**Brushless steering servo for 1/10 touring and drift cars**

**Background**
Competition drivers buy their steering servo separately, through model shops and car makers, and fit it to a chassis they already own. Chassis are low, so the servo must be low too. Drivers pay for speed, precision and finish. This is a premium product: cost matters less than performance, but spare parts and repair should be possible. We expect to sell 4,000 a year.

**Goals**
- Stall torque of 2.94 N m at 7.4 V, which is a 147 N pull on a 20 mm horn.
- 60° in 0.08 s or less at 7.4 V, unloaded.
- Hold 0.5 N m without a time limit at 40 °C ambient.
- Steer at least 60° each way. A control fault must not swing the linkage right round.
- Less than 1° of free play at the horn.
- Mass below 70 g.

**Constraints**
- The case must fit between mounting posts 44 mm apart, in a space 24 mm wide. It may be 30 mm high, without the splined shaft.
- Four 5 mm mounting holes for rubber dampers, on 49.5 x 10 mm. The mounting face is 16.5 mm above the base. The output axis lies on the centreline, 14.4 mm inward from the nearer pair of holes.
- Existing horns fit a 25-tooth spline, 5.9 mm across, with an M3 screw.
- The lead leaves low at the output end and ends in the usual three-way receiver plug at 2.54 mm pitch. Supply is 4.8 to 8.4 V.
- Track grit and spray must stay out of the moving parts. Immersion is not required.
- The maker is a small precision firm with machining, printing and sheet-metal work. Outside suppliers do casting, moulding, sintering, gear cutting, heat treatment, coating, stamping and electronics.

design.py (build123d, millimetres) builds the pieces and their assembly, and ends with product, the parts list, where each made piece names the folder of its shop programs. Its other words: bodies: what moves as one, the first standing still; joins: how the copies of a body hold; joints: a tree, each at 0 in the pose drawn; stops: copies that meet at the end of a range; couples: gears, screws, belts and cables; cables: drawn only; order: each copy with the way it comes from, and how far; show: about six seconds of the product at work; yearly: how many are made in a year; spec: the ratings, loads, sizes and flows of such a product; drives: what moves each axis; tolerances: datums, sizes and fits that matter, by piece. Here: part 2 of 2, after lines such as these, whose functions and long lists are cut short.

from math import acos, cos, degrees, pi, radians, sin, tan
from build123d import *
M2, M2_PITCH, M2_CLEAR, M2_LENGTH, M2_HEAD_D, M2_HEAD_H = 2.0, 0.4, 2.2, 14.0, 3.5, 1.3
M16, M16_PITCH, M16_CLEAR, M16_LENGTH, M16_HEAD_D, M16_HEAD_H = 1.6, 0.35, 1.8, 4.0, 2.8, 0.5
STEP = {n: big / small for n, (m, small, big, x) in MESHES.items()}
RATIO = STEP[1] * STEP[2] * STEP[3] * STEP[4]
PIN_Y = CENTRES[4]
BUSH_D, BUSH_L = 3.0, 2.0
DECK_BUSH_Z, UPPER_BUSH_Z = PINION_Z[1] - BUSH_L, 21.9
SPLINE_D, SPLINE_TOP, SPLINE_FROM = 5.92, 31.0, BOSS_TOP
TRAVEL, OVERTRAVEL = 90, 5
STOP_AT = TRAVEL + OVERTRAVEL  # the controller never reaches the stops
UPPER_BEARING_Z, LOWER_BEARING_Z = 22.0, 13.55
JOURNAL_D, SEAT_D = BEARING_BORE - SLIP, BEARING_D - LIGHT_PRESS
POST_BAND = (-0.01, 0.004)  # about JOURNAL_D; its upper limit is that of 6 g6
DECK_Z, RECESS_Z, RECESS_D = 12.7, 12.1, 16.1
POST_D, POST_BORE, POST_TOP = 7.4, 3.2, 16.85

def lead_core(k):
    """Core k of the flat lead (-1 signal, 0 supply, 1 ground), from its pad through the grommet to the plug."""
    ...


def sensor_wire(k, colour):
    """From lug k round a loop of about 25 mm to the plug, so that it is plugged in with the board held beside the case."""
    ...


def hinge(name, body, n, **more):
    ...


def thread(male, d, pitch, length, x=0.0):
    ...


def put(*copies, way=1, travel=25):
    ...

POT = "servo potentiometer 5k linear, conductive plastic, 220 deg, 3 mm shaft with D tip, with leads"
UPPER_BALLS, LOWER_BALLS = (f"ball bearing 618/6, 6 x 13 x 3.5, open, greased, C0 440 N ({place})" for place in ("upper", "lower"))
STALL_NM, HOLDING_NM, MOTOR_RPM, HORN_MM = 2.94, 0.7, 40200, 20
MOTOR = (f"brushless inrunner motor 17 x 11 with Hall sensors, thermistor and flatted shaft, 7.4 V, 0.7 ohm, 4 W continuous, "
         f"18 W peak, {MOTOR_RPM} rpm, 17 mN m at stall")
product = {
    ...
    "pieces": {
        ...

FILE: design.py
        "Motor end cap": {"bought": MOTOR, "material": "PBT-GF30", "finish": "black plastic", "grams": 0.4},
        "Motor rotor": {"bought": MOTOR, "material": "steel", "finish": "steel", "grams": 1.8},
        "Potentiometer": {"bought": POT, "material": "PBT-GF30", "finish": "black plastic", "grams": 0.6},
        "Potentiometer shaft": {"bought": POT, "material": "brass", "finish": "brass", "grams": 0.5},
        "Sensor socket": {"bought": "socket JST BM03B-SURS-TF, 3 poles at 0.8 mm, keyed", "material": "PA6", "finish": "white plastic", "grams": 0.02},
        "Sensor plug": {"bought": "plug JST 03SUR-32S, 3 poles at 0.8 mm, keyed", "material": "PA6", "finish": "white plastic", "grams": 0.02},
        "Upper bearing inner ring": {"bought": UPPER_BALLS, "material": "steel", "finish": "steel", "grams": 0.4},
        "Upper bearing outer ring": {"bought": UPPER_BALLS, "material": "steel", "finish": "steel", "grams": 1.5},
        "Lower bearing inner ring": {"bought": LOWER_BALLS, "material": "steel", "finish": "steel", "grams": 0.4},
        "Lower bearing outer ring": {"bought": LOWER_BALLS, "material": "steel", "finish": "steel", "grams": 1.5},
        "Shaft seal": {"bought": "O-ring 6 x 0.8, NBR 70", "material": "rubber NBR", "finish": "black rubber", "grams": 0.01},
        "Deck seal": {"bought": "O-ring 31 x 0.6, NBR 70", "material": "rubber NBR", "finish": "black rubber", "grams": 0.03},
        "Case screw": {"bought": "pan head screw M2 x 14, cross recess, JIS B1111", "material": "steel", "finish": "blackened steel",
                       "threads": [thread(True, M2, M2_PITCH, M2_LENGTH)]},
        "Small screw": {"bought": "precision pan head screw M1.6 x 4, cross recess, JCIS 10-70 type 2", "material": "steel", "finish": "zinc steel",
                        "threads": [thread(True, M16, M16_PITCH, M16_LENGTH)]},
        "Plug": {"bought": "servo lead's power and signal plug, 3 gold contacts at 2.54 mm, keyed", "material": "PA6", "finish": "black plastic", "grams": 0.5},
    },
    "bodies": {
        "case": ["Middle case-1"],
        "output": ["Output gear-1", "Coupling-1", "Potentiometer shaft-1", "Upper bearing inner ring-1", "Lower bearing outer ring-1"],
        "third gear": ["Third wheel-1", "Third pinion-1"],
        "second gear": ["Second wheel-1", "Second pinion-1"],
        "first gear": ["First wheel-1", "First pinion-1"],
        "rotor": ["Motor rotor-1", "Motor pinion-1"],
    },
    "joins": [
        ["Third pinion-1", "Third wheel-1", "press"], ["Second pinion-1", "Second wheel-1", "press"], ["First pinion-1", "First wheel-1", "press"],
        ["Motor pinion-1", "Motor rotor-1", "press"],
        ["Coupling-1", "Output gear-1", "press"], ["Coupling-1", "Potentiometer shaft-1", "press"],
        ["Pin bush-1", "Middle case-1", "press"], ["Pin bush-2", "Upper case-1", "press"], ["Pin bush-3", "Upper case-1", "press"],
        ["Centre pin-1", "Pin bush-1", "press"], ["Short pin-1", "Middle case-1", "press"],
        ["Upper bearing outer ring-1", "Upper case-1", "press"], ["Lower bearing outer ring-1", "Output gear-1", "press"],
        ["Control board-1", "Motor stator-1", "solder"], ["Sensor socket-1", "Control board-1", "solder"], ["Sensor plug-1", "Sensor socket-1", "press"],
        ["Label-1", "Upper case-1", "glue"], ["Insulator-1", "Lower case-1", "glue"],
    ],
    "joints": [
        hinge("output", "output", 4, range=[-TRAVEL, TRAVEL]),
        hinge("third gear", "third gear", 3), hinge("second gear", "second gear", 2), hinge("first gear", "first gear", 1), hinge("motor", "rotor", 0),
    ],
    "stops": [{"joint": "output", "at": side * STOP_AT, "between": ["Output gear-1", "Upper case-1"]} for side in (-1, 1)],
    "couples": [
        {"follows": "third gear", "drive": "output", "ratio": -STEP[4], "between": ["Third pinion-1", "Output gear-1"]},
        {"follows": "second gear", "drive": "third gear", "ratio": -STEP[3], "between": ["Second pinion-1", "Third wheel-1"]},
        {"follows": "first gear", "drive": "second gear", "ratio": -STEP[2], "between": ["First pinion-1", "Second wheel-1"]},
        {"follows": "motor", "drive": "first gear", "ratio": -STEP[1], "between": ["Motor pinion-1", "First wheel-1"]},
    ],
    # Rated is what it holds for good: 2.4 A, 4 W in the winding
    "drives": [{"joint": "output", "by": ["Motor stator-1", "Motor rotor-1"], "rated": HOLDING_NM, "peak": STALL_NM, "speed": round(6 * MOTOR_RPM / RATIO), "brake": False}],
    # Supply: 4.8 to 8.4 V from the receiver by the lead's middle and ground cores (22 AWG) to J1; 0.8 A when holding, 9.7 A for 0.3 s at most.
    # 3.3 V, 25 mA, from the regulator U2: controller U1, current amplifier U3, Hall sensors, thermistor, potentiometer.
    # Motor: three half bridges Q1 to Q6 (12 A) with gate drivers U4 to U6; its phase and sensor pins are soldered into the board at M1 and J2.
    # Protection: the shunt R1 and U3 give 4 mA a count; U1 cuts the winding's current to 2.4 A after 0.3 s, and further from 110 deg C at the thermistor.
    # Potentiometer: three wires and a plug to J3, the wiper to the controller's converter. Signal: the lead's third core, pulse or serial bus.
    # There is no brake and no stop button: cutting the supply stops the servo.
    "cables": [*[lead_core(k) for k in (-1, 0, 1)], *[sensor_wire(k, colour) for k, colour in enumerate(("red", "white", "black"))]],
    # All screws go in with thread lock. Teeth, pins, thrust faces and O-rings get lithium grease NLGI 2 with MoS2, 0.3 g in all, and the train is run in.
    # The lead, with its plug and grommet, is soldered to the board on the bench, and the board is then varnished
    # The potentiometer's flat is turned toward the lead before the output gear goes on. The lower joint gets a bead of non-setting sealant
    "order": [
        {"put": ["Middle case-1"]},
        put("Pin bush-1"),
        put("Centre pin-1", "Short pin-1"),
        put("Potentiometer-1", "Potentiometer shaft-1", way=-1),
        put("Small screw-3", "Small screw-4", way=-1),
        put("Grommet-1", way=-1),
        {"group": "board", "steps": [{"put": ["Control board-1"]}, put("Sensor socket-1")]},
        {"group": "motor", "steps": [{"put": ["Motor stator-1", "Motor end cap-1", "Motor rotor-1"]}, put("Motor pinion-1"), put("@board", way=-1), put("Sensor plug-1")]},
        put("@motor", way=-1),
        put("Small screw-1", "Small screw-2"),
        put("Small screw-5", "Small screw-6", way=-1),
        put("Deck seal-1"),
        {"group": "first gear", "steps": [{"put": ["First wheel-1"]}, put("First pinion-1")]},
        put("@first gear"),
        {"group": "second gear", "steps": [{"put": ["Second wheel-1"]}, put("Second pinion-1")]},
        put("@second gear"),
        {"group": "output gear", "steps": [{"put": ["Output gear-1"]}, put("Coupling-1", way=-1),
                                           put("Lower bearing inner ring-1", "Lower bearing outer ring-1", way=-1)]},
        put("@output gear"),
        {"group": "third gear", "steps": [{"put": ["Third wheel-1"]}, put("Third pinion-1", way=-1)]},
        put("@third gear"),
        {"group": "cover", "steps": [{"put": ["Upper case-1"]}, put("Pin bush-2", "Pin bush-3", "Shaft seal-1", way=-1),
                                     put("Upper bearing inner ring-1", "Upper bearing outer ring-1", way=-1)]},
        put("@cover"),
        {"group": "tray", "steps": [{"put": ["Lower case-1"]}, put("Insulator-1")]},
        put("@tray", way=-1),
        put(*[f"Case screw-{k}" for k in range(1, 5)], way=-1),
        put("Label-1"),
        put("Plug-1"),
    ],
    "show": [
        {"move": {"output": 45}, "seconds": 0.8}, {"move": {"output": -45}, "seconds": 1.0}, {"move": {"output": TRAVEL}, "seconds": 1.4},
        {"move": {"output": -TRAVEL}, "seconds": 1.8}, {"move": {"output": 0}, "seconds": 1.0},
    ],
    # The deck's two milled fits are gauged: the lower bearing slides on its post without shake, and the centre pin's bush stays tight
    "tolerances": {"Middle case": {"features": [{"at": [JOURNAL_D / 2, 0, (LOWER_BEARING_Z + POST_TOP) / 2], "size": list(POST_BAND)},
                                                {"at": [BUSH_D / 2, PIN_Y, (DECK_BUSH_Z + RECESS_Z) / 2], "size": "JS8"}]}},
    "spec": {
        "grams": 54, "volts": 7.4,
        "loads": [{"joint": "output", "newton_metres": STALL_NM},
                  {"on": "Output gear-1", "newtons": 1000 * STALL_NM / HORN_MM, "way": [1, 0, 0], "at": [0, 0, SPLINE_TOP - 2]}],
    },
}
